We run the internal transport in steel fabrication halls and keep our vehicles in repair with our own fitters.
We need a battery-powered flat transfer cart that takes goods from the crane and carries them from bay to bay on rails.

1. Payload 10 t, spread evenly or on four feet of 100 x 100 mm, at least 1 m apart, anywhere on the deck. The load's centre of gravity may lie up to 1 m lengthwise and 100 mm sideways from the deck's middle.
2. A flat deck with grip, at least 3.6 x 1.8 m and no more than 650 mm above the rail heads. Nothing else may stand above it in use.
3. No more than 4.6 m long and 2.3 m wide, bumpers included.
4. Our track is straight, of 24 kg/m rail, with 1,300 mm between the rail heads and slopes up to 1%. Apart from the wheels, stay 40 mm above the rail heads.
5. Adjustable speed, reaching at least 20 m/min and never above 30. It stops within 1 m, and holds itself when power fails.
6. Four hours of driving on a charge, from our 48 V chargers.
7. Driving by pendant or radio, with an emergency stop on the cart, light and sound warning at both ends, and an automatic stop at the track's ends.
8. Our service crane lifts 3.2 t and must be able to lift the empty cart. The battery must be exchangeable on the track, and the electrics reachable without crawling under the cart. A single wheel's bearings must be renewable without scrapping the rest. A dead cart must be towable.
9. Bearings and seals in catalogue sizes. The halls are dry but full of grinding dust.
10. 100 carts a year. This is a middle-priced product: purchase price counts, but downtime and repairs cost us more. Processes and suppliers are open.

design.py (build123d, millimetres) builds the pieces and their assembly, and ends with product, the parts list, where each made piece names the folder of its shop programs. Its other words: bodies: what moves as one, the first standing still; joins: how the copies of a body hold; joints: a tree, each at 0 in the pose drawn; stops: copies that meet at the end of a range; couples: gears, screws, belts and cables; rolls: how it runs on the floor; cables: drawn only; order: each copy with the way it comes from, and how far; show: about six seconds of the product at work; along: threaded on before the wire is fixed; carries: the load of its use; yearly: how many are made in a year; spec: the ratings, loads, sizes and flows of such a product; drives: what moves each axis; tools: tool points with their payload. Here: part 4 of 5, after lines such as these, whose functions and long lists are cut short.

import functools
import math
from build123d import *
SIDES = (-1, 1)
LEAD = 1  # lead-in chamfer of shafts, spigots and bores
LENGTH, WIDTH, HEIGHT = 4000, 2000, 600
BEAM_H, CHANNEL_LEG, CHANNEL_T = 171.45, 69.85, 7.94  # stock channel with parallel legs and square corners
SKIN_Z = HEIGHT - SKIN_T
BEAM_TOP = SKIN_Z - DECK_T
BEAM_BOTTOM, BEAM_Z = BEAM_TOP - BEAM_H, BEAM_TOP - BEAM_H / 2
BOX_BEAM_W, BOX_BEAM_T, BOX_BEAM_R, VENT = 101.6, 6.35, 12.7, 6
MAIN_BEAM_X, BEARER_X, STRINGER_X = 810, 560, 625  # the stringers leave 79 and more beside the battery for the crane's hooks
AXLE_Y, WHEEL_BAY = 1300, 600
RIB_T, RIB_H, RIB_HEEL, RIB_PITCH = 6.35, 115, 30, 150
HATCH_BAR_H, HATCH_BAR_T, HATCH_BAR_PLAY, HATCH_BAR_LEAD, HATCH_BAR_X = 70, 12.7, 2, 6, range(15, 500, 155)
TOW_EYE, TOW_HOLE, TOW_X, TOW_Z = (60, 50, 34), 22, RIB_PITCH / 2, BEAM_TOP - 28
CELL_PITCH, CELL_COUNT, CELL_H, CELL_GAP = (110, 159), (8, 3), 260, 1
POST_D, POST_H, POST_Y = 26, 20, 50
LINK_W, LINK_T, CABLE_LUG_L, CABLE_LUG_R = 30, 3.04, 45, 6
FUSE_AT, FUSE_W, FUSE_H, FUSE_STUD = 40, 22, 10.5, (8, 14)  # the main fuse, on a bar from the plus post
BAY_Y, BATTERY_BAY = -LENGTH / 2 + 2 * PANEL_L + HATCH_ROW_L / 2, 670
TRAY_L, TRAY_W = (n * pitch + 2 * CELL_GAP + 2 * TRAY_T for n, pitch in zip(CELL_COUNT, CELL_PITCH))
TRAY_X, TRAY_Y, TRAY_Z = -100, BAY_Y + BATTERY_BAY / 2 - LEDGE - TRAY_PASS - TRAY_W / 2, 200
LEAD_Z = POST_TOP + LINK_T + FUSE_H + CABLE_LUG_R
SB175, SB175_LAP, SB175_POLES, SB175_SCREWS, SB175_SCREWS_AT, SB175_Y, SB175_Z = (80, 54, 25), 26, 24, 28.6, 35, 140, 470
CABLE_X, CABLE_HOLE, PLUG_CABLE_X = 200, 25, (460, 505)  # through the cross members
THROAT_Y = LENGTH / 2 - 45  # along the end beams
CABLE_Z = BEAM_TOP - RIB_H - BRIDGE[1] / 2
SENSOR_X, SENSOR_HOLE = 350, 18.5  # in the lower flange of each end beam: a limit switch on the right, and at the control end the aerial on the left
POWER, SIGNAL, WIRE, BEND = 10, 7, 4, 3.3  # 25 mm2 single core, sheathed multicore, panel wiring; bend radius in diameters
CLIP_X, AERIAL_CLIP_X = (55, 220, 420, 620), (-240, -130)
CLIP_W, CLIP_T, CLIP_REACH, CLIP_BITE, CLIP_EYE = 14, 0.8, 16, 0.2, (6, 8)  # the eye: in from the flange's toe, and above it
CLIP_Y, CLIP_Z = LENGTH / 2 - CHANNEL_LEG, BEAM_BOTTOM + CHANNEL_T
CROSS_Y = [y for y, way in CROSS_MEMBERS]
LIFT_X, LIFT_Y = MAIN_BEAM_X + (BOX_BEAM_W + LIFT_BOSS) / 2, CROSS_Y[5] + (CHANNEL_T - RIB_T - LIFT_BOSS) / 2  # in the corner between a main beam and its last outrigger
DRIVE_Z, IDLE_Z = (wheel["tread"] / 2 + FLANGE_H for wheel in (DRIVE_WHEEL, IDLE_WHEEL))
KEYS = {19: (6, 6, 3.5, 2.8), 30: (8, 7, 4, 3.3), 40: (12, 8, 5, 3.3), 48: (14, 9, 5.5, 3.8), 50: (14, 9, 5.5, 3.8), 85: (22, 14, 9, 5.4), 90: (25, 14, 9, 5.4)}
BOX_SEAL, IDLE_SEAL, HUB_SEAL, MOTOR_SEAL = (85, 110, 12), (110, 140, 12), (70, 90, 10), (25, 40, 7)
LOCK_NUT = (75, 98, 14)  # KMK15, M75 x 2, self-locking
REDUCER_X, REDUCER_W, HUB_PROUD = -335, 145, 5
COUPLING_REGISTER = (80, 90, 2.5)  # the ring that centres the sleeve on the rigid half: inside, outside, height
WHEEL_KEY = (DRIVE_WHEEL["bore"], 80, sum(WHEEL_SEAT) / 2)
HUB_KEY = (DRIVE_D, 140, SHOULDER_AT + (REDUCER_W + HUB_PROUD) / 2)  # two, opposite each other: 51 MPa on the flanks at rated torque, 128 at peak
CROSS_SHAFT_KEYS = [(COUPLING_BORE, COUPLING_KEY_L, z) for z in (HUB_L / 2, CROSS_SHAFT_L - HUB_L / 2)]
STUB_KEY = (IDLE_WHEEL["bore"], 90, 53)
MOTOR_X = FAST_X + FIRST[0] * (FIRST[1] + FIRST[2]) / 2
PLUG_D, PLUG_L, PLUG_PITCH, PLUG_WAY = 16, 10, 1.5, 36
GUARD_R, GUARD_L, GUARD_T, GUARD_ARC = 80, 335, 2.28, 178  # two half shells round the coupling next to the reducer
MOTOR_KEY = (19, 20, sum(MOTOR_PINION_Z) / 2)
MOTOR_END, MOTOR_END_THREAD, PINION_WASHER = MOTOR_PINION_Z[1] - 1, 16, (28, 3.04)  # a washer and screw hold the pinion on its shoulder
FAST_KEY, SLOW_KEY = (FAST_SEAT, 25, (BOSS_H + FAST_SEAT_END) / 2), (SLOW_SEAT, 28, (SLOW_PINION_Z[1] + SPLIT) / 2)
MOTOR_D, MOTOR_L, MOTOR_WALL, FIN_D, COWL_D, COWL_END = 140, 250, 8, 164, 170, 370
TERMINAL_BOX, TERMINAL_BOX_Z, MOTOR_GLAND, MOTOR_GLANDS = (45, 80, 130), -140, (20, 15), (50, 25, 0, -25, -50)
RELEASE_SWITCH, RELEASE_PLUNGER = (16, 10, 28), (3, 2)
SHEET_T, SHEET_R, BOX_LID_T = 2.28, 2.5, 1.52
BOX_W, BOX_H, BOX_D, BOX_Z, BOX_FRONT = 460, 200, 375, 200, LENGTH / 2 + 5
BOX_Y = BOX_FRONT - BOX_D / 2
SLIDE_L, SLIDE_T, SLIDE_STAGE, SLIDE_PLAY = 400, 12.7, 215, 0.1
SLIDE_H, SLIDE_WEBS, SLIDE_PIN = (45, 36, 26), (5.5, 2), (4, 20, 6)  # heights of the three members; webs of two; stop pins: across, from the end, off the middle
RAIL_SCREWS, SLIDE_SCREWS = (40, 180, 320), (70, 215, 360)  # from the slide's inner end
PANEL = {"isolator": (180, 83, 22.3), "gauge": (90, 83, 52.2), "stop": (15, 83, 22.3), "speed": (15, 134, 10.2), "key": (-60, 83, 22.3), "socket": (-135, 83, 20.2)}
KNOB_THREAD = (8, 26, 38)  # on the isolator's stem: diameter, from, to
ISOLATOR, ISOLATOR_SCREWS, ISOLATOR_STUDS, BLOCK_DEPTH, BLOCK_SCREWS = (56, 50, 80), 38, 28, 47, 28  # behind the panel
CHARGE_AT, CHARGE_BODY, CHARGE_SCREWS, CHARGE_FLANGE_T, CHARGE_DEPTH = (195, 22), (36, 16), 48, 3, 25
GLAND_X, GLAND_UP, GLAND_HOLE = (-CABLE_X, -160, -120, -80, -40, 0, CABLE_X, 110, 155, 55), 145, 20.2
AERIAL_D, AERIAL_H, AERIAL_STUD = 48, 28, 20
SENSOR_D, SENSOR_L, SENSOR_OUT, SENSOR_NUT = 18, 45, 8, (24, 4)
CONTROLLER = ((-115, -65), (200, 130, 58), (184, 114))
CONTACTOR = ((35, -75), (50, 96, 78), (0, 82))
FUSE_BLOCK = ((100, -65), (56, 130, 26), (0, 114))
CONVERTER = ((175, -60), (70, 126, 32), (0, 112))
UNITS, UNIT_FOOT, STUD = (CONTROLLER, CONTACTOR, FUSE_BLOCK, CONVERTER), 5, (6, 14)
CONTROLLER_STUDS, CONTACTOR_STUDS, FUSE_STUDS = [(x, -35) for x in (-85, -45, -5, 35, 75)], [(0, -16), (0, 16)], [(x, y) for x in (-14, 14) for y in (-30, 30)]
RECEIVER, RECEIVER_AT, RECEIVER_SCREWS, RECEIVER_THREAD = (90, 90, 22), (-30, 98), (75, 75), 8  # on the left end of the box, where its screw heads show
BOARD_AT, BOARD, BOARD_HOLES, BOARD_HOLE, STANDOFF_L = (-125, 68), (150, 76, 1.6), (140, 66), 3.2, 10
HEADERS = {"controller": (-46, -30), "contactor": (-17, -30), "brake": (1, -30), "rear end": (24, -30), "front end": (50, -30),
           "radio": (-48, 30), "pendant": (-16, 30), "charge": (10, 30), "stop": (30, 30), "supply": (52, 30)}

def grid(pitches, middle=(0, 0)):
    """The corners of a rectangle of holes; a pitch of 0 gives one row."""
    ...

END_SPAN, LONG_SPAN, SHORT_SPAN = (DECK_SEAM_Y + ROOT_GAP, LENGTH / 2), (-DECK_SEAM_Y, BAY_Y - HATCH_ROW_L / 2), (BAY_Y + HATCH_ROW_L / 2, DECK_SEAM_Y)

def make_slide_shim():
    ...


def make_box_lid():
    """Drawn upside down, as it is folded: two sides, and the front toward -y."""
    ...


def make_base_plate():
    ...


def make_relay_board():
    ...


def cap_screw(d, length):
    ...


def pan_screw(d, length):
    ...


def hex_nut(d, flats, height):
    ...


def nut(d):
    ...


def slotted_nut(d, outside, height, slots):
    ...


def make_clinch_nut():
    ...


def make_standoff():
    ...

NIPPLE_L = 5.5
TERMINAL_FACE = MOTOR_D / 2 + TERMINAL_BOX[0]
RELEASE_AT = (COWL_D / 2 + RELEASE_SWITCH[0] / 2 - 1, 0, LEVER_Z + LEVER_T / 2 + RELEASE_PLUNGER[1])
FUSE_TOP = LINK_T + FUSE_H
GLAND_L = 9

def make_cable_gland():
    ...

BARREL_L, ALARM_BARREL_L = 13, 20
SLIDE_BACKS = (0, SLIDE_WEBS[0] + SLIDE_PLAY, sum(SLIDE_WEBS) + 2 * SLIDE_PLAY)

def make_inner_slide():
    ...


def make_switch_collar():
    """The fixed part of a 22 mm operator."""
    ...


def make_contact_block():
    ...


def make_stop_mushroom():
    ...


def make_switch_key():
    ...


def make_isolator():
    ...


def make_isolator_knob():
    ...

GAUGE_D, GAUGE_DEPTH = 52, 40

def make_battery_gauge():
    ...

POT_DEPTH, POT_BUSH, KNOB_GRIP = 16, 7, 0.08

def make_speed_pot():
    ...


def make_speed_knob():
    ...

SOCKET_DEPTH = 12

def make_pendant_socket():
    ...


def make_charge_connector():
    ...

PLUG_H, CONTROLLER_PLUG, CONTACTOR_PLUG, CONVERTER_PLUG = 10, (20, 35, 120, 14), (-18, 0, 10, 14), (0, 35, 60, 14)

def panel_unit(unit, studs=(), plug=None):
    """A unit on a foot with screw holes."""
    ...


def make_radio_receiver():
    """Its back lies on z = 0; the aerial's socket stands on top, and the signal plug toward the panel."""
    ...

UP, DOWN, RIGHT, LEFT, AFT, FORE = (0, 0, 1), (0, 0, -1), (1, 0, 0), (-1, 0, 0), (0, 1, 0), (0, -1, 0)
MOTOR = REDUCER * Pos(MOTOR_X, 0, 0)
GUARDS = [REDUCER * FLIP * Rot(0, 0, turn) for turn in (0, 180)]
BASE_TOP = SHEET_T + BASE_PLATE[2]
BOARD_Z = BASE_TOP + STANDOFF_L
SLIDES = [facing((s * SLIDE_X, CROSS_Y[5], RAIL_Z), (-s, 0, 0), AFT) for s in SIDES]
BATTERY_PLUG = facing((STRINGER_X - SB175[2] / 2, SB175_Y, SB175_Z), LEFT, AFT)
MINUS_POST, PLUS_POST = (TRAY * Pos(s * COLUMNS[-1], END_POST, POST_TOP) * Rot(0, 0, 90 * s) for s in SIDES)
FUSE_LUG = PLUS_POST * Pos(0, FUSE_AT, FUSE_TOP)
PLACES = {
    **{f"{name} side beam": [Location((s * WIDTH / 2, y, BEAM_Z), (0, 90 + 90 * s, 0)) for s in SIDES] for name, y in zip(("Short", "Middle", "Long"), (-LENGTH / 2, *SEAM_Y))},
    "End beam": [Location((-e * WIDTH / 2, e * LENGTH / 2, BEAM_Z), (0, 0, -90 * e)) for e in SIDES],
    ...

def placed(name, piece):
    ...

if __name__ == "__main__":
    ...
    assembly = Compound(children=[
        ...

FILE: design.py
        *placed("Inner slide", make_inner_slide()),  # Inner slide
        *placed("Slide screw", pan_screw(4, 6)),  # Slide screw
        *placed("Box lid", make_box_lid()),  # Box lid

        *placed("Clinch nut", make_clinch_nut()),  # Clinch nut
        *placed("Lid screw", pan_screw(4, 8)),  # Lid screw
        *placed("Base plate", make_base_plate()),  # Base plate
        *placed("Base screw", pan_screw(5, 8)),  # Base screw
        *placed("Slide shim", make_slide_shim()),  # Slide shim
        *placed("Rail screw", pan_screw(4, 12)),  # Rail screw
        *placed("Motor controller", panel_unit(CONTROLLER, CONTROLLER_STUDS, CONTROLLER_PLUG)),  # Motor controller
        *placed("Contactor", panel_unit(CONTACTOR, CONTACTOR_STUDS, CONTACTOR_PLUG)),  # Contactor
        *placed("Fuse block", panel_unit(FUSE_BLOCK, FUSE_STUDS)),  # Fuse block
        *placed("Converter", panel_unit(CONVERTER, plug=CONVERTER_PLUG)),  # Converter
        *placed("Radio receiver", make_radio_receiver()),  # Radio receiver
        *placed("Receiver screw", pan_screw(4, 8)),  # Receiver screw
        *placed("Unit screw", cap_screw(5, 12)),  # Unit screw
        *placed("Standoff", make_standoff()),  # Standoff
        *placed("Relay board", make_relay_board()),  # Relay board
        *placed("Board screw", pan_screw(3, 6)),  # Board screw
        *placed("Cable gland", make_cable_gland()),  # Cable gland
        *placed("Gland nut", hex_nut(20, 26, 6)),  # Gland nut
        *placed("Isolator", make_isolator()),  # Isolator
        *placed("Isolator knob", make_isolator_knob()),  # Isolator knob
        *placed("Battery gauge", make_battery_gauge()),  # Battery gauge
        *placed("Stop collar", make_switch_collar()),  # Stop collar
        *placed("Stop mushroom", make_stop_mushroom()),  # Stop mushroom
        *placed("Stop contacts", make_contact_block()),  # Stop contacts
        *placed("Speed pot", make_speed_pot()),  # Speed pot
        *placed("Pot nut", hex_nut(10, 14, 2.5)),  # Pot nut
        *placed("Speed knob", make_speed_knob()),  # Speed knob
        *placed("Key collar", make_switch_collar()),  # Key collar
        *placed("Switch key", make_switch_key()),  # Switch key
        *placed("Key contacts", make_contact_block()),  # Key contacts
        *placed("Pendant socket", make_pendant_socket()),  # Pendant socket
        *placed("Charge connector", make_charge_connector()),  # Charge connector
        *placed("Isolator screw", pan_screw(5, 12)),  # Isolator screw
        *placed("Gauge ring", slotted_nut(GAUGE_D, 62, 8, 8)),  # Gauge ring
        *placed("Socket nut", hex_nut(20, 24, 3)),  # Socket nut
        *placed("Connector screw", pan_screw(4, 10)),  # Connector screw
        *placed("Connector nut", nut(4)),  # Connector nut
    ])


# ---- The product

def copies(name, *numbers):
    """The names of these copies of a piece, or of all."""
    return [f"{name}-{n}" for n in numbers or range(1, len(PLACES[name]) + 1)]


def all_of(*names):
    return [copy for name in names for copy in copies(name)]


def share(name, k, parts=2):
    """One of the equal parts of a piece's copies: those of one side or end."""
    count = len(PLACES[name]) // parts
    return copies(name)[k * count:(k + 1) * count]


def paired(kind, many, few):
    """Joins the copies of many, in equal runs, to those of few."""
    return [[copy, few[k * len(few) // len(many)], kind] for k, copy in enumerate(many)]


def crossed(kind, these, those):
    return [[a, b, kind] for a in these for b in those]


def place_of(copy):
    name, number = copy.rsplit("-", 1)
    return PLACES[name][int(number) - 1]


def numbers(vector):
    return [round(value, 4) + 0 for value in vector]


def put(these, way, travel):
    return [{"put": list(these), "from": numbers(way), "travel": travel}]


def fit(these, travel, way=1, axis="z_axis"):
    """Steps that bring copies in along their own axis: one step for each direction."""
    steps = {}
    for copy in these:
        steps.setdefault(tuple(numbers(way * getattr(place_of(copy), axis).direction)), []).append(copy)
    return [step for direction, same in steps.items() for step in put(same, direction, travel)]


def from_below(these, travel, axle_y, aside):
    """Steps for fasteners round an axle: each comes up beside it, moves over, and goes in along its own axis."""
    steps = {}
    for copy in these:
        place = place_of(copy)
        moves = [place.z_axis.direction * travel, (0, aside if place.position.Y > axle_y - 1 else -aside, 0), (0, 0, -400)]
        steps.setdefault(tuple(tuple(numbers(move)) for move in moves), []).append(copy)
    return [{"put": same, "path": [list(move) for move in path]} for path, same in steps.items()]


def in_turn(these, way, travel):
    return [step for copy in these for step in put([copy], way, travel)]


def group(name, *steps):
    return [{"group": name, "steps": [step for run in steps for step in run]}]


def rings(name, *numbers):
    return copies(f"{name} bearing inner", *numbers) + copies(f"{name} bearing outer", *numbers)


# Paint and other finishes
YELLOW, RED, OLIVE, BLACK, GREY = "#e8b90c paint", "#a5301e paint", "#4a4a30 paint", "#1c1d1a paint", "#dfe1e4 paint"
BRIGHT, ZINC, BLACK_PLASTIC, RED_PLASTIC, GREY_PLASTIC = "bright steel", "zinc steel", "black plastic", "#c8242a plastic", "grey plastic"
S235, S355, C45, CRMO, GEAR_STEEL, DC01 = "mild steel S235", "structural steel S355", "steel C45", "alloy steel 42CrMo4", "case-hardening steel 16MnCr5", "steel DC01"


def made(material, finish, *names, **more):
    return {name: {"folder": name.lower().replace(" ", "_"), "material": material, "finish": finish, **more} for name in names}


def standard(title, *names, **more):
    return {name: {"bought": title, **more} for name in names}


def bought(title, material, finish, grams, *threads):
    return {"bought": title, "material": material, "finish": finish, "grams": grams, **({"threads": list(threads)} if threads else {})}


def thread(male, d, pitch, start, end, x=0, y=0):
    return {"male": male, "d": d, "pitch": pitch, "from": [x, y, start], "to": [x, y, end]}


def bearing_pieces(name, title, inner, outer):
    return {f"{name} bearing {part}": bought(title, "bearing steel 100Cr6", BRIGHT, grams) for part, grams in (("inner", inner), ("outer", outer))}


def key_piece(d, length, middle):
    width, height = KEYS[d][:2]
    return bought(f"parallel key DIN6885 A {width} x {height} x {length}, steel C45", C45, BRIGHT, round(width * height * length * 0.0074))


def seal_piece(seal, grams):
    return bought("rotary shaft seal {} x {} x {}, type A, nbr".format(*seal), "rubber NBR", "black rubber", grams)


BRAKE_MOTOR = ("brushless DC brake motor 48 V 2.2 kW, 1500 rpm, 14 N m, with oil-tight flange, Hall sensors and spring-applied brake 32 N m 24 V "
               "with dust ring, self-returning hand release and its 5 A monitoring switch")
SLIDE = "telescopic ball-bearing drawer slide 400 x 45, three members, 430 travel, latches in and out, 60 kg a pair"
STOP_BUTTON, KEY_SWITCH = "mushroom emergency stop XB2-BS542, 22 mm, latching, 1 NC, 10 A", "key selector switch 22 mm, 2 positions, stay put, 1 NO, 60 V 6 A"
ISOLATOR_SWITCH, GAUGE_UNIT = "battery isolator switch ED125, push-pull, 48 V 125 A", "battery gauge 48 V, 52 mm round"
POTENTIOMETER, SOCKET, GLAND = "rotary potentiometer 24 mm, 5k linear, knurled shaft, with nut", "circular socket GX20, 5 female contacts, with nut", "cable gland M20 x 1.5, cable 6 to 12 mm, nylon, IP68"

PIECES = {
    **made(S235, YELLOW, "Long side beam", "Middle side beam", "Short side beam", "End beam", "Cross member", "Stringer", "End rib", "Long rib", "Short rib", "Wheel bay rib", "Outrigger", "Beam stiffener",
           "Bumper", "Bumper cap", "Deck panel", "Middle panel", "Side panel", "Hatch", "Hatch ledge", "Bracket top", "Bracket end", "Bracket sole", "Bracket web", "V seat", "Bracket gusset",
           "Torque plate", "Housing pad", "Front post", "Rear post", "Cradle rail", "Cable bridge", "Rear cross member", "Corner panel", "Lifting boss"),
    **made(S355, YELLOW, "Main beam", "Bearer", "Lifting lug", "Tow eye", "Hatch bar", "End deck plate", "Long deck plate", "Short deck plate", "Side deck plate", "Hatch plate"),
    **made("stainless steel 304", "stainless steel", "Box shim", "Housing shim", "Slide shim"),
    **made(S235, BLACK, "Battery strap", "Battery shelf", "Tray stop", "Battery tray", "Tray end", "Blind cover", "Seal cover"),
    **made("aluminium 5052-H32", "aluminium", "Rating plate"),
    **made("aluminium 5052-H32", "#d9822b paint", "Sign plate"),
    **made(CRMO, OLIVE, "Drive wheel", "Idle wheel", inside=RED),
    **made(CRMO, "blackened steel", "Long axle", "Short axle", "Cross shaft"),
    **made(C45, BLACK, "Long stub", "Short stub", "Middle shaft"),
    **made(C45, BRIGHT, "Wheel spacer", "Shoulder ring"),
    **made(S235, OLIVE, "End plate"),
    **made("ductile iron", BLACK, "Corner box"),
    **made("ductile iron", RED, "Idle housing"),
    **made(S235, RED, "Housing cover", "Seal plate"),
    **made("cast iron", RED, "Reducer case", "Reducer cover"),
    **made(GEAR_STEEL, BRIGHT, "Motor pinion", "Fast wheel", "Fast shaft", "Slow wheel", "Slow shaft", "Output gear"),
    **made(S235, BRIGHT, "Pinion washer"),
    **made("copper", "tin", "Short link", "Long link"),
    **made("rubber EPDM", "black rubber", "Battery mat"),
    **made(DC01, GREY, "Control box", "Box end", "Receiver end", "Box lid"),
    **made(S235, GREY, "Box pull"),
    **made(S235, ZINC, "Base plate"),
    **made("FR4", "green", "Relay board"),
    **made(S235, BLACK, "Guard flange", "Guard shell", "Guard end"),

    # Screws in steel and iron that have no locking nut go in with medium threadlocker
    **standard("ISO4017 M20x60", "Box bolt", finish="blackened steel"),
    **standard("ISO4017 M20x55", "Housing bolt", finish="blackened steel"),
    **standard("ISO7089 M20", "Box washer", "Housing washer", finish="blackened steel"),
    **standard("ISO4032 M20", "Box nut", finish=YELLOW),
    **standard("ISO4026 M20x20", "Blanking screw", finish=YELLOW),
    **standard("ISO4017 M16x90", "Torque bolt"),
    **standard("ISO7089 M16", "Torque washer"),
    **standard("ISO7040 M16", "Torque nut"),
    **standard("ISO4017 M16x45", "End plate bolt", finish="blackened steel"),
    **standard("ISO4017 M12x40", "Flange bolt", finish="blackened steel"),
    **standard("ISO4017 M10x45", "Coupling bolt", finish="blackened steel"),
    **standard("ISO7040 M10", "Coupling nut", finish="blackened steel"),
    **standard("ISO4017 M10x30", "Housing cover bolt", finish="blackened steel"),
    **standard("ISO4017 M10x20", "Post bolt"),
    **standard("ISO4017 M10x20", "Seal plate bolt", finish=RED),
    **standard("ISO4762 M10x30", "Reducer screw"),
    **standard("ISO4762 M10x25", "Motor screw"),
    **standard("ISO4762 M8x30", "Box cover screw", finish="blackened steel"),
    **standard("ISO4032 M8", "Fuse nut"),
    **standard("ISO4762 M6x35", "Plug screw"),
    **standard("ISO4762 M6x12", "Pinion screw"),
    **standard("ISO4762 M6x10", "Guard screw"),
    **standard("ISO4762 M5x12", "Unit screw"),
    **standard("ISO7045 M5x12", "Isolator screw"),
    **standard("ISO7045 M5x8", "Base screw"),
    **standard("ISO7045 M4x8", "Lid screw", "Receiver screw"),
    **standard("ISO7045 M4x6", "Slide screw"),
    **standard("ISO7045 M4x12", "Rail screw"),
    **standard("ISO7045 M4x10", "Connector screw"),
    **standard("ISO4032 M4", "Connector nut"),
    **standard("CLINCH M4", "Clinch nut"),
    **standard("ISO7045 M3x6", "Board screw"),
    **standard("ISO2338 10x24", "Dowel"),
    "Standoff": bought("hexagon standoff M3 x 10, male-female, 5.5 across flats, brass", "brass C360", "brass", 2, thread(True, 3, 0.5, 0, -6), thread(False, 3, 0.5, STANDOFF_L, STANDOFF_L - 6)),
    **{name: key_piece(*seat) for name, seat in (("Drive wheel key", WHEEL_KEY), ("Hub key", HUB_KEY), ("Coupling key", CROSS_SHAFT_KEYS[0]), ("Idle wheel key", STUB_KEY),
                                                 ("Slow key", SLOW_KEY), ("Fast key", FAST_KEY), ("Motor key", MOTOR_KEY))},
    **bearing_pieces("Box", "spherical roller bearing 22215, 75 x 130 x 31", 1100, 600),
    **bearing_pieces("Idle", "spherical roller bearing 22218, 90 x 160 x 40", 2200, 1200),
    **bearing_pieces("Output", "ball bearing 61914, 70 x 100 x 16", 190, 150),
    **bearing_pieces("Slow", "cylindrical roller bearing NJ207, 35 x 72 x 17", 180, 130),
    **bearing_pieces("Fast", "ball bearing 6205, 25 x 52 x 15", 70, 60),
    "Box seal": seal_piece(BOX_SEAL, 95),
    "Housing seal": seal_piece(IDLE_SEAL, 150),
    "Hub seal": seal_piece(HUB_SEAL, 55),
    "Motor seal": seal_piece(MOTOR_SEAL, 7),
    "Lock nut": bought("self-locking bearing lock nut KMK15, M75 x 2", C45, "blackened steel", 300, thread(False, LOCK_NUT[0], 2, 0, LOCK_NUT[2])),
    "Grease nipple": bought("cone grease nipple, thread M10 x 1", S235, ZINC, 6, thread(True, 10, 1, 0, -NIPPLE_L)),
    "Oil plug": bought("screw plug M16x1.5 with sealing collar, hexagon socket 8", S235, ZINC, 20, thread(True, PLUG_D, PLUG_PITCH, 0, -PLUG_L)),
    "Breather": bought("breather plug M16x1.5", S235, ZINC, 40, thread(True, PLUG_D, PLUG_PITCH, 0, -PLUG_L)),
    "Torque bush": bought("rubber-metal bush 16 x 40 x 40", S235, "black rubber", 150),
    "Torque shim": bought("shim ring DIN988 17 x 24 x 1", DC01, BRIGHT, 2),
    "Coupling half": bought("flex-rigid drum gear coupling GICLZ2, geared half, bore 48, 1400 N m", C45, "blackened steel", 3900),
    "Rigid half": bought("flex-rigid drum gear coupling GICLZ2, rigid half, bore 48, 1400 N m", C45, "blackened steel", 2750),

    "Motor frame": bought(BRAKE_MOTOR, "aluminium A380", BLACK, 6400),
    "Motor stator": bought(BRAKE_MOTOR, "electrical steel M400-50A", "copper", 8600),
    "Motor rotor": bought(BRAKE_MOTOR, C45, BRIGHT, 5400, thread(False, 6, 1, MOTOR_END, MOTOR_END - MOTOR_END_THREAD)),
    **bearing_pieces("Motor", BRAKE_MOTOR, 70, 60),
    "Hall board": bought(BRAKE_MOTOR, "FR4", "green plastic", 12),
    "Brake coil": bought(BRAKE_MOTOR, S235, ZINC, 2830),
    "Brake plate": bought(BRAKE_MOTOR, S235, BRIGHT, 960),
    "Dust ring": bought(BRAKE_MOTOR, "rubber NBR", "black rubber", 47),
    "Brake lever": bought(BRAKE_MOTOR, S235, ZINC, 190),
    "Release switch": bought(BRAKE_MOTOR, "PA6", BLACK_PLASTIC, 10),
    "Brake disc": bought(BRAKE_MOTOR, "aluminium 6061-T6", BLACK, 415),
    "Motor fan": bought(BRAKE_MOTOR, "PP", GREY_PLASTIC, 95),
    "Fan cowl": bought(BRAKE_MOTOR, "PP", BLACK_PLASTIC, 230),

    "Cell": bought("lead-acid traction cell 6 PzB 192, 2 V 192 Ah, 158 x 109 x 280", "PP", "#c9cbc4 plastic", 12300, *(thread(False, 10, 1.5, CELL_H + POST_H, CELL_H, y=e * POST_Y) for e in SIDES)),
    "Post lug": bought("crimp cable lug 25 mm2, M10, cranked", "copper", "tin", 30),
    "Fuse lug": bought("crimp cable lug 25 mm2, M8", "copper", "tin", 25),
    "Main fuse": bought("battery terminal fuse 125 A 80 V on its bar, stud M8", "PA6-GF30", BLACK_PLASTIC, 95, thread(True, FUSE_STUD[0], 1.25, FUSE_TOP, FUSE_TOP + FUSE_STUD[1], y=FUSE_AT)),
    "Pole cap": bought("snap-on insulating battery terminal cover, for a 25 mm2 lug", "TPE", "black rubber", 22),
    "Fuse cap": bought("snap-on insulating cover for a battery terminal fuse and its 25 mm2 lug", "TPE", RED_PLASTIC, 35),
    "Battery plug": bought("battery connector pair SB175, blue for 48 V, 175 A, with snap-in crimp contacts", "PC", "#3f8fd8 plastic", 140),
    "Limit switch": bought("inductive proximity switch M18 x 1, two-wire 24 V, normally closed, range 12 mm", "brass C360", "chrome", 60, thread(True, SENSOR_D, 1, SENSOR_OUT, SENSOR_OUT - SENSOR_L)),
    "Aerial": bought("dome aerial 433 MHz, stud M18 x 1, with coaxial lead", "ASA", "white plastic", 70, thread(True, SENSOR_D, 1, 0, -AERIAL_STUD)),
    "Sensor nut": bought("thin nut M18x1", "brass C360", "chrome", 8, thread(False, SENSOR_D, 1, 0, SENSOR_NUT[1])),
    "Outer slide": bought(SLIDE, DC01, ZINC, 480, *(thread(False, 4, 0.7, 0, SLIDE_WEBS[0], x) for x in RAIL_SCREWS)),
    "Middle slide": bought(SLIDE, DC01, ZINC, 330),
    "Inner slide": bought(SLIDE, DC01, ZINC, 290, *(thread(False, 4, 0.7, SLIDE_T, SLIDE_BACKS[2], x) for x in SLIDE_SCREWS)),
    "Grommet": bought("rubber grommet for a 25 mm hole, 8 mm panel", "rubber EPDM", "black rubber", 6),
    "Frame gland": bought(f"{GLAND}, for a tapped hole", "PA6", BLACK_PLASTIC, 13, thread(True, 20, 1.5, 0, -GLAND_L)),
    "Cable clip": {**bought("knock-on girder clip for an 8 mm flange and a 7 mm cable", "spring steel", ZINC, 6), "flexible": True},
    "Alarm": bought("sound and light alarm 24 V 6 W, red, 68 mm, M22 mount", "PC", RED_PLASTIC, 130, thread(True, 22, 1.5, 0, -ALARM_BARREL_L)),
    "Panel nut": bought("slotted ring nut M22x1.5", "PA6", GREY_PLASTIC, 4, thread(False, 22, 1.5, 0, 6)),
    "Motor controller": bought("brushless motor controller 48 V, 75 A, 180 A peak, with ramps, regeneration, key and enable inputs, contactor and brake outputs, "
                               "neutral start and undervoltage cut-off", "aluminium A380", "aluminium", 2100),
    "Contactor": bought("DC contactor 48 V 200 A, coil 24 V 12 W, with precharge resistor", "PA6-GF30", BLACK_PLASTIC, 650),
    "Fuse block": bought("two-way fuse block 80 V, with strip fuses of 50 A and 10 A", "PA6-GF30", BLACK_PLASTIC, 170),
    "Converter": bought("DC-DC converter 48 V to 24 V 10 A, common minus", "aluminium A380", "aluminium", 320),
    "Radio receiver": bought("radio remote receiver 24 V 3 W, 433 MHz, with stop, forward and reverse relays and aerial socket", "ABS", "#e0a020 plastic", 210,
                             *(thread(False, 4, 0.7, 0, RECEIVER_THREAD, x, y) for x, y in grid(RECEIVER_SCREWS))),
    "Cable gland": bought(GLAND, "PA6", BLACK_PLASTIC, 13, thread(True, 20, 1.5, 0, -GLAND_L)),
    "Gland nut": bought(GLAND, "PA6", BLACK_PLASTIC, 2, thread(False, 20, 1.5, 0, 6)),
    "Isolator": bought(ISOLATOR_SWITCH, "PA6-GF30", BLACK_PLASTIC, 380, thread(True, KNOB_THREAD[0], 1.25, *KNOB_THREAD[1:]),
                       *(thread(False, 5, 0.8, -SHEET_T, -SHEET_T - 12, x=s * ISOLATOR_SCREWS / 2) for s in SIDES)),
    "Isolator knob": bought(ISOLATOR_SWITCH, "PA6", RED_PLASTIC, 45, thread(False, KNOB_THREAD[0], 1.25, KNOB_THREAD[1], KNOB_THREAD[2] + 2)),
    "Battery gauge": bought(GAUGE_UNIT, "ABS", BLACK_PLASTIC, 70, thread(True, GAUGE_D, 1.5, 0, -GAUGE_DEPTH / 2)),
    "Gauge ring": bought(GAUGE_UNIT, "ABS", BLACK_PLASTIC, 8, thread(False, GAUGE_D, 1.5, 0, 8)),
    "Stop collar": bought(STOP_BUTTON, "PA6", "chrome", 14, thread(True, 22, 1.5, 0, -BARREL_L)),
    "Stop mushroom": bought(STOP_BUTTON, "PA6", RED_PLASTIC, 14),
    "Stop contacts": bought(STOP_BUTTON, "PA6", GREY_PLASTIC, 17),
    "Key collar": bought(KEY_SWITCH, "zinc", "chrome", 30, thread(True, 22, 1.5, 0, -BARREL_L)),
    "Switch key": bought(KEY_SWITCH, "brass C360", BLACK_PLASTIC, 20),
    "Key contacts": bought(KEY_SWITCH, "PA6", GREY_PLASTIC, 17),
    "Speed pot": bought(POTENTIOMETER, DC01, ZINC, 25, thread(True, 10, 0.75, -SHEET_T, POT_BUSH)),
    "Pot nut": bought(POTENTIOMETER, "brass C360", ZINC, 2, thread(False, 10, 0.75, 0, 2.5)),
    "Speed knob": bought("lobed push-on knob 38 mm for a knurled 6 mm shaft", "ABS", BLACK_PLASTIC, 22),
    "Pendant socket": bought(SOCKET, "zinc", "chrome", 35, thread(True, 20, 1, 0, -SOCKET_DEPTH)),
    "Socket nut": bought(SOCKET, "zinc", "chrome", 4, thread(False, 20, 1, 0, 3)),
    "Charge connector": bought("charging connector SBS75X, blue for 48 V, 75 A, with two pilot contacts, panel mount", "PC", "#3f8fd8 plastic", 45),
}

CROSS = all_of("Cross member", "Rear cross member")
MAIN, BEARERS, END_BEAMS = (copies(name) for name in ("Main beam", "Bearer", "End beam"))
SHORT_SIDES, MIDDLE_SIDES, LONG_SIDES = (copies(f"{name} side beam") for name in ("Short", "Middle", "Long"))
AXLES, IDLE_STUBS = all_of("Long axle", "Short axle"), all_of("Long stub", "Short stub")
PANELS = share("Corner panel", 0) + all_of("Deck panel", "Side panel", "Middle panel") + share("Corner panel", 1)  # left and right, from the plain end on
# Each plate of the deck, with what it is welded to: the members below it and the skin above
DECK_PLATES = {
    "End deck plate-1": share("End rib", 0) + share("Wheel bay rib", 0) + share("Bearer", 0) + CROSS[:2] + MAIN + END_BEAMS[:1] + SHORT_SIDES + PANELS[:4],
    "Long deck plate-1": copies("Long rib") + CROSS[1:3] + MAIN + MIDDLE_SIDES + PANELS[2:4],
    **{plate: CROSS[2:4] + [copies("Stringer")[k], MAIN[k], MIDDLE_SIDES[k], PANELS[4 + k]] for k, plate in enumerate(copies("Side deck plate"))},
    "Short deck plate-1": copies("Short rib") + CROSS[3:5] + MAIN + LONG_SIDES + PANELS[6:8],
    "End deck plate-2": share("End rib", 1) + share("Wheel bay rib", 1) + share("Bearer", 1) + CROSS[4:] + MAIN + END_BEAMS[1:] + LONG_SIDES + PANELS[6:],
}

# Steel is joined by MAG fillet welds of a = 4, stitched along the ribs; deck plates and side beams by butt welds; the skin by plug welds and, but for the hatches, round its edges;
# guard and control box by TIG. Before painting, the beads on the deck's rim and the box's corners are dressed smooth, and free cut edges are deburred. The beads aren't drawn
WELDS = [
    *crossed("weld", CROSS, MAIN), *crossed("weld", all_of("Stringer", "Battery strap"), CROSS[2:4]),
    *crossed("weld", copies("Long rib"), CROSS[1:3]), *crossed("weld", copies("Short rib"), CROSS[3:5]),
    *(join for k, bay in enumerate((CROSS[:2], CROSS[4:])) for join in crossed("weld", share("Bearer", k) + share("Wheel bay rib", k), bay)),
    *paired("weld", copies("End rib"), CROSS[::5]), *paired("weld", copies("End rib"), END_BEAMS),
    *paired("weld", copies("Outrigger"), MAIN), *paired("weld", copies("Outrigger"), [beam for k in (0, 1) for beam in (SHORT_SIDES[k], *3 * [MIDDLE_SIDES[k]], *2 * [LONG_SIDES[k]])]),
    *paired("weld", copies("Beam stiffener"), 2 * MAIN), *paired("weld", copies("Beam stiffener"), END_BEAMS), *crossed("weld", MAIN, END_BEAMS),
    *paired("weld", SHORT_SIDES + LONG_SIDES, 2 * MIDDLE_SIDES), *paired("weld", SHORT_SIDES + LONG_SIDES, END_BEAMS),
    *paired("weld", copies("Bumper cap"), copies("Bumper")), *paired("weld", copies("Bumper"), END_BEAMS), *paired("weld", copies("Tow eye"), END_BEAMS), *paired("weld", copies("Lifting lug"), SHORT_SIDES + LONG_SIDES),
    *(join for others in (2 * MAIN, copies("Outrigger", 1, 7, 6, 12), copies("End deck plate")) for join in paired("weld", copies("Lifting boss"), others)),
    *(join for plate, others in DECK_PLATES.items() for join in crossed("weld", [plate], others)),
    *paired("weld", PANELS[:4:2], PANELS[1:4:2]), *paired("weld", PANELS[6::2], PANELS[7::2]), *paired("weld", PANELS[:-2], PANELS[2:]),
    *paired("weld", copies("Hatch"), copies("Hatch plate")), *paired("weld", copies("Hatch bar"), copies("Hatch plate")), *paired("weld", copies("Hatch ledge"), CROSS[2:4]),
    *paired("weld", all_of("Bracket end"), copies("Bracket top")), *paired("weld", copies("Bracket web"), copies("Bracket top")), *paired("weld", copies("V seat"), copies("Bracket web")),
    *(join for k in (0, 1) for join in crossed("weld", share("Bracket web", k), share("Bracket end", k) + share("Bracket sole", k))), *paired("weld", copies("Bracket sole"), copies("Bracket end")),
    *paired("weld", copies("Bracket gusset"), copies("V seat")), *paired("weld", copies("Bracket gusset"), copies("Bracket web")),
    *paired("weld", copies("Bracket top"), MAIN), *paired("weld", copies("Bracket top"), BEARERS[2:]), *crossed("weld", copies("Bracket top"), CROSS[4:]),
    *paired("weld", copies("Box nut"), copies("V seat")), *crossed("weld", copies("Cable bridge"), share("Wheel bay rib", 1)[1:-1]),
    *crossed("weld", all_of("Battery strap", "Tray stop"), copies("Battery shelf")),
    *crossed("weld", copies("Torque plate"), CROSS[4:5]), *paired("weld", copies("Housing pad"), BEARERS[:2]),
    *crossed("weld", copies("Front post"), END_BEAMS[1:]), *crossed("weld", copies("Rear post"), CROSS[5:]), *paired("weld", all_of("Front post", "Rear post"), 2 * copies("Cradle rail")),
    *crossed("weld", copies("Tray end"), copies("Battery tray")), *crossed("weld", all_of("Box end", "Receiver end", "Box pull"), copies("Control box")),
    *paired("weld", all_of("Guard flange", "Guard end"), 2 * copies("Guard shell")),
]
PRESSED = [
    *paired("press", copies("Drive wheel"), AXLES), *paired("press", copies("Idle wheel"), IDLE_STUBS),
    *paired("press", copies("Coupling half"), AXLES), *crossed("press", copies("Rigid half"), copies("Cross shaft")),
    *paired("press", copies("Box bearing inner"), AXLES), *paired("press", copies("Idle bearing inner"), IDLE_STUBS),
    *paired("press", all_of("Output bearing inner", "Slow bearing inner", "Fast bearing inner"), all_of("Output gear", "Slow shaft", "Fast shaft")),
    *paired("press", all_of("Slow wheel", "Fast wheel", "Motor pinion"), all_of("Slow shaft", "Fast shaft", "Motor rotor")),
    *paired("press", copies("Box seal"), copies("Corner box")), *paired("press", copies("Hub seal"), all_of("Seal cover", "Reducer case", "Reducer cover")),
    *paired("press", copies("Housing seal", 1, 3, 2, 4), all_of("Idle housing", "Housing cover")), *crossed("press", all_of("Dowel", "Torque bush"), copies("Reducer case")),
    *paired("press", copies("Motor seal"), copies("Motor frame")),
    *paired("press", copies("Clinch nut"), copies("Control box")), *paired("press", copies("Speed knob"), copies("Speed pot")),
]
SNAPPED = [*paired("snap", copies("Grommet")[:4], CROSS[3:5]), *paired("snap", copies("Grommet")[4:-2], copies("Cable bridge")), *paired("snap", copies("Grommet")[-2:], copies("Beam stiffener")[2::4]),
           ["Battery plug-2", "Battery plug-1", "snap"], *paired("snap", all_of("Pole cap", "Fuse cap"), all_of("Post lug", "Fuse lug"))]
CLIPS = [copies("Cable clip")[:len(CLIP_X)], copies("Cable clip")[len(CLIP_X):]]
CLAMPED = [[clip, beam, "clamp"] for row, beam in zip(CLIPS, END_BEAMS) for clip in row]
GLUED = paired("glue", all_of("Rating plate", "Sign plate"), [SHORT_SIDES[0], LONG_SIDES[1], LONG_SIDES[0], SHORT_SIDES[1]])
RESTING = [
    *crossed("rests", copies("Battery tray"), copies("Battery shelf")), *crossed("rests", copies("Cell"), copies("Battery tray")),
    *crossed("rests", copies("Battery mat"), copies("Post bolt")[:5] + copies("Post bolt")[18:30] + copies("Post bolt")[-6:-2]),
    *crossed("rests", copies("Hatch plate"), CROSS[2:4]), *paired("rests", copies("Hatch plate"), copies("Stringer")), *crossed("rests", copies("Hatch bar"), copies("Hatch ledge")),
]


def bay_steps(ribs, member, way):
    """The ribs of a bay, and the cross member that closes it."""
    return put(ribs, way, 150) + put([member], way, 150)


def bracket_steps(k):
    """A wheel bracket is welded upside down on its top plate, with both milled seats clamped to one square mandrel until it is cold.
    They then lie in line within 0.5, which is 0.16 degrees between bearings that bear 1.5; the shims take out the rest."""
    seats = share("V seat", k)
    return group(f"bracket {k + 1}", put(share("Bracket top", k), UP, 50), put(share("Bracket web", k), DOWN, 300), put(seats, DOWN, 300), fit(share("Box nut", k), 20),
                 *(put(share("Bracket gusset", 2 * k + n, 4), place_of(seat).z_axis.direction, 100) for n, seat in enumerate(seats)),
                 put(share("Bracket end", k), DOWN, 300), put(share("Bracket sole", k), DOWN, 50))


FRAME_STEPS = [
    *put(CROSS[2:3], UP, 200), *bay_steps(copies("Stringer"), CROSS[3], AFT), *bay_steps(copies("Long rib"), CROSS[1], FORE), *bay_steps(copies("Short rib"), CROSS[4], AFT),
    *bay_steps(share("Bearer", 0) + share("Wheel bay rib", 0), CROSS[0], FORE), *bay_steps(share("Bearer", 1) + share("Wheel bay rib", 1), CROSS[5], AFT),
    *(step for k, (side, end) in enumerate(((LEFT, FORE), (RIGHT, AFT))) for step in put(MAIN[k:k + 1], side, 150) + put(share("Outrigger", k), side, 150) + put(share("End rib", k), end, 150)),
    *put(copies("Lifting boss"), UP, 120),
    *(step for k, end in enumerate((FORE, AFT)) for step in bay_steps(share("Beam stiffener", k), END_BEAMS[k], end)),
    *(step for k, side in enumerate((LEFT, RIGHT)) for step in in_turn([SHORT_SIDES[k], MIDDLE_SIDES[k], LONG_SIDES[k]], side, 150)),
    *fit(copies("Tow eye"), 100, axis="x_axis"), *fit(copies("Bumper"), 100, -1), *put(copies("Bumper cap")[::2], DOWN, 50), *put(copies("Bumper cap")[1::2], UP, 100),
    *put(all_of("Lifting lug", "Torque plate", "Housing pad", "Battery strap", "Front post", "Rear post", "Cable bridge"), DOWN, 200), *put(copies("Cradle rail"), DOWN, 60),
    *put(all_of("Battery shelf"), UP, 420), *({"put": [stop], "path": [numbers(-30 * place_of(stop).z_axis.direction + (0, 0, 30)), [0, 0, 420]]} for stop in copies("Tray stop")),
    *put(copies("Hatch ledge"), UP, 120),
    *bracket_steps(0), *bracket_steps(1), *put(["@bracket 1", "@bracket 2"], DOWN, 320),
    *in_turn([*DECK_PLATES, *PANELS], UP, 50), *fit(all_of("Rating plate", "Sign plate"), 20), *fit(copies("Blanking screw"), 30),
]


def bearing_steps(name):
    """Both bearings go on at the bench, pressed by their inner rings with the shaft's other end on the anvil."""
    return put(rings(name, 1), RIGHT, 50) + put(rings(name, 2), LEFT, 50)


# The wheels overlap their neighbours' bearings, so the three shafts are meshed in a nest and lowered as one; the outer rings slide into their H7 seats.
# The cover's joint and the motor's pilot are closed with flange sealant, and the case is filled with oil to its level plug; neither is drawn
REDUCER_STEPS = [
    *group("fast shaft", fit(copies("Fast shaft"), 50), fit(copies("Fast key"), 30), fit(copies("Fast wheel"), 60, -1), bearing_steps("Fast")),
    *group("slow shaft", fit(copies("Slow shaft"), 50), fit(copies("Slow key"), 30), fit(copies("Slow wheel"), 60), bearing_steps("Slow")),
    *group("output gear", fit(copies("Output gear"), 50), bearing_steps("Output")),
    *group("gear train", put(["@output gear"], LEFT, 50), put(["@slow shaft"], FORE, 100), put(["@fast shaft"], FORE, 100)),
    *group("motor", put(all_of("Motor frame", "Motor stator", "Motor rotor", "Hall board", "Brake disc", "Brake plate", "Dust ring", "Brake coil", "Brake lever", "Release switch", "Motor fan", "Fan cowl") + rings("Motor"), UP, 50),
           fit(copies("Motor seal"), 70), fit(copies("Motor key"), 20), fit(copies("Motor pinion"), 40), fit(copies("Pinion washer"), 20), fit(copies("Pinion screw"), 20)),
    *group("reducer", fit(copies("Reducer case"), 50), fit(all_of("Torque bush", "Dowel"), 60), put(["@gear train"], LEFT, 140),
           fit(copies("Reducer cover"), 50), fit(copies("Reducer screw"), 50), fit(copies("Hub seal", 3, 4), 30, -1), fit(all_of("Oil plug", "Breather"), 30),
           put(["@motor"], RIGHT, 80), fit(copies("Motor screw"), 380)),
]


def drive_unit_steps(k):
    """A drive wheel on its axle, with both boxes."""
    steps = []
    for n, cover, travel in ((2 * k + 1, "Blind cover", 100), (2 * k + 2, "Seal cover", 380)):
        out = place_of(f"Corner box-{n}").z_axis.direction
        steps += group(f"box {n}", fit(copies("Corner box", n), 50), fit(copies("Box seal", n), 30, -1), fit(copies("Grease nipple", n), 20))
        steps += put([f"@box {n}"], out, travel) + put(rings("Box", n), out, travel) + fit(copies("Lock nut", n), travel) + fit(copies(cover, k + 1), travel)
        steps += fit(share("Box cover screw", n - 1, 4), 30)
    reducer = REDUCER_STEPS + fit(copies("Hub key"), 40) + put(["@reducer"], RIGHT, 260) if k == 0 else []
    return group(f"drive unit {k + 1}", fit(AXLES[k:k + 1], 50), fit(copies("Drive wheel key", k + 1), 40), fit(copies("Drive wheel", k + 1), 200), steps,
                 fit(copies("Hub seal", k + 1), 300, -1), reducer, fit(copies("Coupling key", 3 * k + 1), 40), fit(copies("Coupling half", k + 1), 100, -1))


def idle_unit_steps(k):
    """A stub axle with its housing and wheel."""
    n, out = k + 1, (SIDES[k], 0, 0)
    return group(f"idle unit {n}", fit(IDLE_STUBS[k:n], 50),
                 group(f"housing {n}", fit(copies("Idle housing", n), 50), fit(copies("Housing seal", 2 * n - 1), 30, -1), fit(copies("Grease nipple", 4 + n), 20),
                       fit(copies("Seal plate", n), 20), fit(share("Seal plate bolt", k), 40)),
                 put([f"@housing {n}"], out, 260), fit(copies("Shoulder ring", n), 230), put(rings("Idle", n), out, 220), fit(copies("Wheel spacer", n), 180), fit(copies("Housing cover", n), 180),
                 fit(share("Housing cover bolt", k), 50), fit(copies("Housing seal", 2 * n), 160, -1), fit(copies("Idle wheel key", n), 40), fit(copies("Idle wheel", n), 140),
                 fit(copies("End plate", n), 30), fit(share("End plate bolt", k), 60))


def guard_steps(k):
    """A half of the guard comes up beside the coupling, and closes round it."""
    name = f"guard {k + 1}"
    return [*group(name, fit(share("Guard shell", k), 50), fit(share("Guard flange", k), 20, -1), fit(share("Guard end", k), 20)),
            {"put": [f"@{name}"], "path": [numbers(GUARDS[k].x_axis.direction * GUARD_R), [0, 0, -400]]}]


def registered(name, drop):
    """A group that comes up beside its place, and then moves over into the register of a coupling."""
    return {"put": [f"@{name}"], "path": [[COUPLING_REGISTER[2] + LEAD, 0, 0], [0, 0, -drop]]}


def coupling_steps(k):
    return from_below(share("Coupling bolt", k), 55, AXLE_Y, 70) + from_below(share("Coupling nut", k), 25, AXLE_Y, 70)


RUNNING_GEAR_STEPS = [
    *drive_unit_steps(0), *drive_unit_steps(1), *put(all_of("Box shim", "Housing shim"), DOWN, 300),
    *put(["@drive unit 1"], DOWN, 420), *fit(share("Box washer", 0), 80), *fit(share("Box bolt", 0), 80),
    *put(copies("Torque shim"), FORE, 60), *fit(copies("Torque bolt"), 100), *fit(copies("Torque washer"), 32), *fit(copies("Torque nut"), 30),
    *group("cross shaft", fit(copies("Cross shaft"), 50), fit(copies("Coupling key", 2, 3), 40), fit(copies("Rigid half"), 100, -1)),
    registered("cross shaft", 220), *coupling_steps(0),
    registered("drive unit 2", 420), *fit(share("Box washer", 1), 80), *fit(share("Box bolt", 1), 80), *coupling_steps(1),
    *guard_steps(0), *guard_steps(1), *fit(copies("Guard screw"), 350),
    *group("idle wheelset", fit(copies("Middle shaft"), 50), idle_unit_steps(0), idle_unit_steps(1),
           put(["@idle unit 1"], LEFT, 30), put(["@idle unit 2"], RIGHT, 30), from_below(copies("Flange bolt"), 50, -AXLE_Y, 70)),
    *put(["@idle wheelset"], DOWN, 320), *fit(copies("Housing washer"), 150), *fit(copies("Housing bolt"), 150),
]

# The box is wired and tested on the bench, with its tails through the glands; their crimped contacts pass the grommets and then snap into their plugs
ELECTRIC_STEPS = [
    *group("base plate", fit(copies("Base plate"), 20), fit(all_of("Motor controller", "Contactor", "Fuse block", "Converter", "Standoff"), 100),
           fit(copies("Unit screw"), 100), fit(copies("Relay board"), 100), fit(copies("Board screw"), 100)),
    *group("control box", fit(copies("Control box"), 50), fit(copies("Box end"), 20), fit(copies("Receiver end"), 20, -1), fit(copies("Box pull"), 20), fit(copies("Clinch nut"), 15),
           fit(all_of("Inner slide", "Middle slide", "Outer slide"), 20, -1), fit(copies("Slide screw"), 20), put(["@base plate"], UP, 220), fit(copies("Base screw"), 20),
           put(copies("Radio receiver"), UP, 160), fit(copies("Receiver screw"), 20), fit(copies("Cable gland"), 20), fit(copies("Gland nut"), 15),
           fit(copies("Speed pot"), 30, -1), fit(all_of("Battery gauge", "Stop collar", "Key collar", "Pendant socket", "Charge connector", "Pot nut"), 60), fit(copies("Connector screw"), 40),
           fit(all_of("Gauge ring", "Socket nut", "Connector nut") + copies("Panel nut", 3, 4), 45), fit(copies("Isolator"), 45, -1), fit(copies("Isolator screw"), 40),
           fit(all_of("Stop contacts", "Key contacts"), 15, -1), fit(all_of("Isolator knob", "Stop mushroom", "Switch key", "Speed knob"), 60),
           fit(copies("Box lid"), 40, -1), fit(copies("Lid screw"), 20)),
    *fit(copies("Alarm"), 40), *fit(copies("Panel nut", 1, 2), 90), *fit(copies("Grommet"), 25, -1), *fit(copies("Frame gland"), 20),
    *({"put": row, "path": [[0, -e * 40, 0], [0, 0, -300]]} for e, row in zip(SIDES, CLIPS)),
    *put(["@control box"], AFT, 430), *put(copies("Slide shim"), DOWN, 60), *fit(copies("Rail screw"), 50),
    *fit(all_of("Limit switch", "Aerial"), 60), *fit(copies("Sensor nut", 1, 2), 35), *put(copies("Battery plug", 1), UP, 170), *fit(copies("Plug screw"), 50),
    *({"put": nuts, "path": [[0, 0, 35], [0, -e * 80, 0], [0, 0, -300]]} for e, nuts in zip(SIDES, (copies("Sensor nut", 3), copies("Sensor nut", 4, 5)))),
    *group("battery", fit(copies("Battery tray"), 50), put(copies("Tray end"), UP, 340), fit(copies("Cell"), 380), fit(all_of("Short link", "Long link", "Post lug", "Main fuse"), 60),
           fit(copies("Post bolt"), 60), fit(copies("Fuse lug"), 40), fit(copies("Fuse nut"), 40), fit(all_of("Pole cap", "Fuse cap"), 110), fit(copies("Battery mat"), 100)),
    *put(["@battery"], UP, 440), {"put": copies("Battery plug", 2), "path": [[0, -50, 0], [0, 0, 170]]},
    *(step for k in (0, 1) for step in group(f"hatch {k + 1}", fit(copies("Hatch plate", k + 1), 20), put(share("Hatch bar", k), DOWN, 60), fit(copies("Hatch", k + 1), 20))),
    *put(["@hatch 1", "@hatch 2"], UP, 90),
]


def carrier(at):
    """The body that a point of a cable moves with: the box and its glands, the loops behind them, or the frame."""
    if abs(at.X) > BOX_W / 2 or at.Y < AXLE_Y or at.Z > BOX_Z + BOX_H:
        return "frame"
    return "control box" if at.Y > BOX_FRONT - BOX_D or abs(at.Z - GLAND_Z) < 1 else "left slide"


def cable(d, colour, *corners):
    """Straight runs from corner to corner, and a bend at each."""
    points = [Vector(corner) for corner in corners]
    ways = [(b - a).normalized() for a, b in zip(points, points[1:])]
    stations = [(points[0], ways[0])]
    for corner, before, after in zip(points[1:], ways, ways[1:]):
        setback = BEND * d * math.tan(math.radians(before.get_angle(after)) / 2)
        stations += [(corner - before * setback, before), (corner + after * setback, after)]
    return {"d": d, "finish": f"{colour} rubber", "through": [[carrier(at), numbers(at), numbers(way)] for at, way in [*stations, (points[-1], ways[-1])]]}


def boxed(*points):
    """Points of the control box, in the cart."""
    return [(x, BOX_Y + y, BOX_Z + z) for x, y, z in points]


def drop(terminal, level):
    """The last two corners of a lead that comes down on a terminal."""
    return [(*terminal[:2], level), terminal]


def rise(terminal, level):
    return drop(terminal, level)[::-1]


def stud(unit, at):
    return (unit[0][0] + at[0], unit[0][1] + at[1], BASE_TOP + unit[1][2] + STUD[1])


def beside(top, along):
    """A point level with the second lead on a stud."""
    return (top[0], top[1] + along, top[2] - 5)


def pin(unit, plug, along=0):
    return (unit[0][0] + plug[0] + along, unit[0][1] + plug[1], BASE_TOP + unit[1][2] + PLUG_H)


def header(name):
    return (BOARD_AT[0] + HEADERS[name][0], BOARD_AT[1] + HEADERS[name][1], BOARD_Z + BOARD[2] + 2)


def rear(name, depth, dx=0, dz=0, run=0):
    """A terminal behind a panel fitting, or a point that lies further back by run."""
    x, z = CHARGE_AT if name == "charge" else PANEL[name][:2]
    return (x + dx, BOX_D / 2 - depth - run, z + dz)


def over_axle(x):
    """Through both bridges, and in a hanging loop to the gland at x: the box can be drawn right out with its cables on."""
    return [(x, LOOP_Y, CABLE_Z), (x, AXLE_Y + 70, LOOP_Z), (x, LOOP_Y, LOOP_Z), (x, LOOP_Y, GLAND_Z)]


def pole(s, end, run=0):
    """Where the minus (-1) or plus (1) lead leaves the battery's (-1) or the cart's (1) half of the plug, or a point further out by run."""
    return (BATTERY_PLUG.position.X, SB175_Y + end * (SB175[0] - SB175_LAP / 2 + run), SB175_Z + s * SB175_POLES / 2)


def battery_lead(s, lug):
    """From a lug over the mat between two rows of vents, and round the front of the tray to the plug."""
    start, x, y = (lug * Pos(0, CABLE_LUG_L, 0)).position, TRAY_X + s * 2 * CELL_PITCH[0], TRAY_Y - TRAY_W / 2 - 75 + s * 15
    plug = pole(s, -1)
    return [(start.X, start.Y, LEAD_Z), (x, start.Y, LEAD_Z), (x, y, LEAD_Z), (plug[0], y, plug[2]), plug]


def battery_run(s):
    """From the plug through a cross member, across under the ribs, and through the next to the bridges."""
    x = PLUG_CABLE_X[s > 0]
    return [pole(s, 1), pole(s, 1, 30), (x, CROSS_Y[3] - 50, CABLE_Z), (x, CROSS_Y[3] + 100, CABLE_Z), (s * CABLE_X, CROSS_Y[4] - 150, CABLE_Z), *over_axle(s * CABLE_X)]


def limit_lead(e):
    """From a limit switch along the end beam to the alarm's terminals, where it joins that end's four-core cable."""
    return [(SENSOR_X, e * THROAT_Y, BEAM_BOTTOM + SENSOR_L - SENSOR_OUT), (SENSOR_X, e * THROAT_Y, BEAM_Z - 7), (0, e * THROAT_Y, BEAM_Z - 7), (0, e * ALARM_TAIL, BEAM_Z - 7)]


def clipped(e, *xs):
    """Points on the line through the clips of an end beam."""
    return [(x, e * (CLIP_Y + CLIP_EYE[0]), CLIP_Z + CLIP_EYE[1]) for x in xs]


def alarm_lead(e):
    """From an alarm's terminals down to the clips."""
    return [(0, e * ALARM_TAIL, BEAM_Z), *drop(*clipped(e, 0), BEAM_Z)]


def into_main_beam(e):
    """From the outermost clip up through the stiffener's grommet."""
    return [*clipped(e, CLIP_X[-1] + 30), (MAIN_BEAM_X - BOX_BEAM_W / 2 - 30, e * THROAT_Y, BEAM_Z), (MAIN_BEAM_X, e * THROAT_Y, BEAM_Z)]


def over_box(start, x):
    """From the clips taut over the box's lid to the frame's gland at x, which grips it, and in a hanging loop behind the box to its gland in the same plane."""
    return [*clipped(1, start), (x, CROSS_Y[5] + CHANNEL_LEG, CABLE_Z), (x, LOOP_Y - 20, CABLE_Z), *over_axle(x)[1:]]


def release_lead():
    """From the release switch over the motor's fins to its terminal box, where it joins the brake's four-core cable."""
    x, end, z, r = RELEASE_AT[0], RELEASE_AT[2] + RELEASE_SWITCH[2], TERMINAL_BOX_Z + MOTOR_GLANDS[-1], COWL_D / 2
    side, entry = r * math.tan(math.pi / 8), TERMINAL_BOX[0] / 3 - TERMINAL_FACE
    corners = [(x, 0, end), (x, 0, end + 20), (r, 0, z), (r, side, z), (side, r, z), (entry, r, z), (entry, TERMINAL_BOX[1] / 2, z)]
    return [tuple((MOTOR * Pos(*corner)).position) for corner in corners]


def motor_run(k):
    """From a gland of the motor's terminal box up to the bridges."""
    x, y = REDUCER_X - TERMINAL_BOX_Z - MOTOR_GLANDS[k], AXLE_Y - MOTOR_X + TERMINAL_FACE + MOTOR_GLAND[1]
    return [(x, y, DRIVE_Z), (x, y + 40, DRIVE_Z), (GLAND_X[k + 1], y + 40, CABLE_Z), *over_axle(GLAND_X[k + 1])]


ISOLATOR_DEPTH, GLAND_Z = SHEET_T + ISOLATOR[2] + STUD[1], BOX_Z + GLAND_UP
LOOP_Y, LOOP_Z = BOX_FRONT - BOX_D - 68, BOX_Z + 10
ALARM_TAIL = LENGTH / 2 - ALARM_BARREL_L
RECEIVER_X = SHEET_T + (RECEIVER[2] - BOX_W) / 2
RECEIVER_TOP, RECEIVER_PLUG = (RECEIVER_X, RECEIVER_AT[0], RECEIVER_AT[1] + RECEIVER[1] / 2 + PLUG_H), (RECEIVER_X, RECEIVER_AT[0] + RECEIVER[0] / 2 + PLUG_H, RECEIVER_AT[1])
CONTROL_IN, CONTROL_OUT, CHARGE_IN, CHARGE_OUT = (stud(FUSE_BLOCK, at) for at in FUSE_STUDS)
CONTACTOR_OUT, CONTACTOR_IN = (stud(CONTACTOR, at) for at in CONTACTOR_STUDS)
MINUS, *PHASES, PLUS = (stud(CONTROLLER, at) for at in CONTROLLER_STUDS)
ISOLATOR_IN, ISOLATOR_OUT = (dict(name="isolator", depth=ISOLATOR_DEPTH, dx=s * ISOLATOR_STUDS / 2) for s in (1, -1))

# The cores that run together are drawn as one cable, and the crimps at their ends are left out
CABLES = [
    # 48 V power
    cable(POWER, "red", *battery_lead(1, FUSE_LUG)),
    cable(POWER, "black", *battery_lead(-1, MINUS_POST)),
    cable(POWER, "red", *battery_run(1), *boxed((CABLE_X, -120, GLAND_UP), rear(**ISOLATOR_IN, dz=68, run=60), rear(**ISOLATOR_IN, run=60), rear(**ISOLATOR_IN))),
    cable(POWER, "red", *boxed(rear(**ISOLATOR_OUT), rear(**ISOLATOR_OUT, run=35), (90, 0, 143), *drop(CONTACTOR_IN, 143))),
    cable(POWER, "red", *boxed(*rise(CONTACTOR_OUT, 138), *drop(PLUS, 138))),
    cable(POWER, "black", *battery_run(-1), *boxed(*drop(MINUS, GLAND_UP))),
    *(cable(POWER, "orange", *motor_run(k), *boxed(*drop(phase, GLAND_UP))) for k, phase in enumerate(PHASES)),
    # Hall sensors, brake, alarms, limit switches and aerial
    cable(SIGNAL, "grey", *motor_run(3), *boxed(*drop(pin(CONTROLLER, CONTROLLER_PLUG, 55), GLAND_UP))),
    cable(SIGNAL, "grey", *motor_run(4), *boxed((0, -135, GLAND_UP), (0, -105, 165), (0, 0, 165), *drop(header("brake"), 165))),
    cable(WIRE, "grey", *release_lead()),
    cable(SIGNAL, "black", *alarm_lead(1), *over_box(GLAND_X[7], GLAND_X[7]),
          *boxed((GLAND_X[7], -145, GLAND_UP), (GLAND_X[7], -95, 180), (GLAND_X[7], 20, 180), *drop(header("rear end"), 180))),
    cable(SIGNAL, "black", *alarm_lead(-1), *into_main_beam(-1), *reversed(into_main_beam(1)), *over_box(GLAND_X[8], GLAND_X[8]),
          *boxed((GLAND_X[8], -145, GLAND_UP), (GLAND_X[8], -95, 165), (GLAND_X[8], 45, 165), *drop(header("front end"), 165))),
    *(cable(WIRE, "black", *limit_lead(e)) for e in SIDES),
    cable(SIGNAL, "black", (-SENSOR_X, THROAT_Y, BEAM_BOTTOM + AERIAL_STUD), (-SENSOR_X, THROAT_Y, BEAM_Z - 15), *drop(*clipped(1, 60 - SENSOR_X), BEAM_Z - 15),
          *over_box(AERIAL_CLIP_X[-1] + 40, GLAND_X[9]),
          *boxed((GLAND_X[9], -160, GLAND_UP), (GLAND_X[9], -115, 186), (-30, RECEIVER_AT[0], 186), *drop(RECEIVER_TOP, 186))),
    # Charging
    cable(WIRE, "blue", *boxed(rear("charge", CHARGE_DEPTH, dz=4), rear("charge", CHARGE_DEPTH, dz=4, run=20), (120, 125, 52), (-100, 120, 52), *drop(header("charge"), 52))),
    cable(SIGNAL, "red", *boxed(rear("charge", CHARGE_DEPTH, -9), rear("charge", CHARGE_DEPTH, -9, run=35), (125, 40, 55), beside(CHARGE_OUT, 40), beside(CHARGE_OUT, 3))),
    cable(SIGNAL, "red", *boxed(*rise(rear(**ISOLATOR_IN, dz=3, run=-8), 125), *drop(CHARGE_IN, 125))),
    cable(SIGNAL, "black", *boxed(rear("charge", CHARGE_DEPTH, 9), rear("charge", CHARGE_DEPTH, 9, run=90), (218, -20, 60), (218, -140, 100), (MINUS[0], -140, 100), beside(MINUS, -3))),
    # Key switch, converter, the controller's key input and gauge
    cable(WIRE, "red", *boxed(*rise(rear(**ISOLATOR_OUT, dz=3, run=-8), 155), *drop(CONTROL_IN, 155))),
    cable(WIRE, "red", *boxed(*rise(CONTROL_OUT, 110), rear("key", BLOCK_DEPTH, dz=BLOCK_SCREWS / 2, run=45), rear("key", BLOCK_DEPTH, dz=BLOCK_SCREWS / 2))),
    cable(WIRE, "red", *boxed(rear("key", BLOCK_DEPTH, dz=-BLOCK_SCREWS / 2), rear("key", BLOCK_DEPTH, dz=-BLOCK_SCREWS / 2, run=60), (100, 10, 76), *drop(pin(CONVERTER, CONVERTER_PLUG, -8), 76))),
    cable(WIRE, "black", *boxed(beside(MINUS, 3), beside(MINUS, 45), (-20, -45, 80), (20, -15, 80), (130, -15, 108), *drop(pin(CONVERTER, CONVERTER_PLUG, 22), 108))),
    cable(WIRE, "red", *boxed(rear("key", BLOCK_DEPTH, dz=5 - BLOCK_SCREWS / 2), rear("key", BLOCK_DEPTH, dz=5 - BLOCK_SCREWS / 2, run=75), (-60, 30, 105), *drop(pin(CONTROLLER, CONTROLLER_PLUG, 35), 105))),
    cable(WIRE, "grey", *boxed(rear("gauge", GAUGE_DEPTH), rear("gauge", GAUGE_DEPTH, run=30), (125, 30, 86), *drop(pin(CONVERTER, CONVERTER_PLUG, 7), 86))),
    # 24 V and commands
    cable(WIRE, "blue", *boxed(*rise(pin(CONVERTER, CONVERTER_PLUG, -23), 69), (110, 70, 60), *drop(header("supply"), 60))),
    cable(WIRE, "blue", *boxed(rear("stop", BLOCK_DEPTH), rear("stop", BLOCK_DEPTH, run=25), (-40, 98, 64), *drop(header("stop"), 64))),
    cable(WIRE, "blue", *boxed(rear("socket", SOCKET_DEPTH), rear("socket", SOCKET_DEPTH, run=20), *drop(header("pendant"), PANEL["socket"][1]))),
    cable(WIRE, "blue", *boxed(RECEIVER_PLUG, (RECEIVER_X, 55, RECEIVER_AT[1]), *drop(header("radio"), RECEIVER_AT[1]))),
    cable(WIRE, "blue", *boxed(*rise(header("contactor"), 122), (-20, 0, 122), *drop(pin(CONTACTOR, CONTACTOR_PLUG), 122))),
    cable(WIRE, "blue", *boxed(*rise(header("controller"), 100), *drop(pin(CONTROLLER, CONTROLLER_PLUG, -50), 100))),
    cable(WIRE, "grey", *boxed(rear("speed", POT_DEPTH), rear("speed", POT_DEPTH, run=130), *drop(pin(CONTROLLER, CONTROLLER_PLUG, 20), PANEL["speed"][1]))),
]


def hinge(name, place):
    return {"name": name, "type": "hinge", "on": "frame", "moves": name, "at": numbers(place.position), "axis": list(RIGHT)}


def slide(name, on, pair, more):
    return {"name": name, "type": "slide", "on": on, "moves": name, "at": numbers(SLIDES[0].position), "axis": list(AFT), "range": [0, SLIDE_STAGE], "holds_by": pair, **more}


def stage(follows, drive, pinion, wheel, teeth):
    return {"follows": follows, "drive": drive, "ratio": -teeth[2] / teeth[1], "between": all_of(pinion, wheel)}


PAYLOAD_KG, TRIP = 10000, 1100
# One foot of the load: on a bar of a hatch, and between two ribs
FEET = [("Hatch bar-5", [HATCH_BAR_X[0], BAY_Y, BEAM_TOP]), ("Long deck plate-1", [RIB_PITCH / 2, sum(LONG_SPAN) / 2, SKIN_Z])]
# The pull of one sling leg on a lifting boss: at 45 degrees, with two of the four carrying the empty cart
SLING_LEG = {"on": "Lifting boss-3", "newtons": 21000, "way": numbers(Vector(LIFT_X, -LIFT_Y, math.hypot(LIFT_X, LIFT_Y)).normalized()), "at": [-LIFT_X, LIFT_Y, HEIGHT]}
# The pull on a tow eye when the brake closes while the loaded cart is towed up the slope
TOW_PULL = {"on": "Tow eye-2", "newtons": 15000, "way": list(AFT), "at": [TOW_X, LENGTH / 2 + TOW_EYE[2] + TOW_HOLE / 2, TOW_Z]}
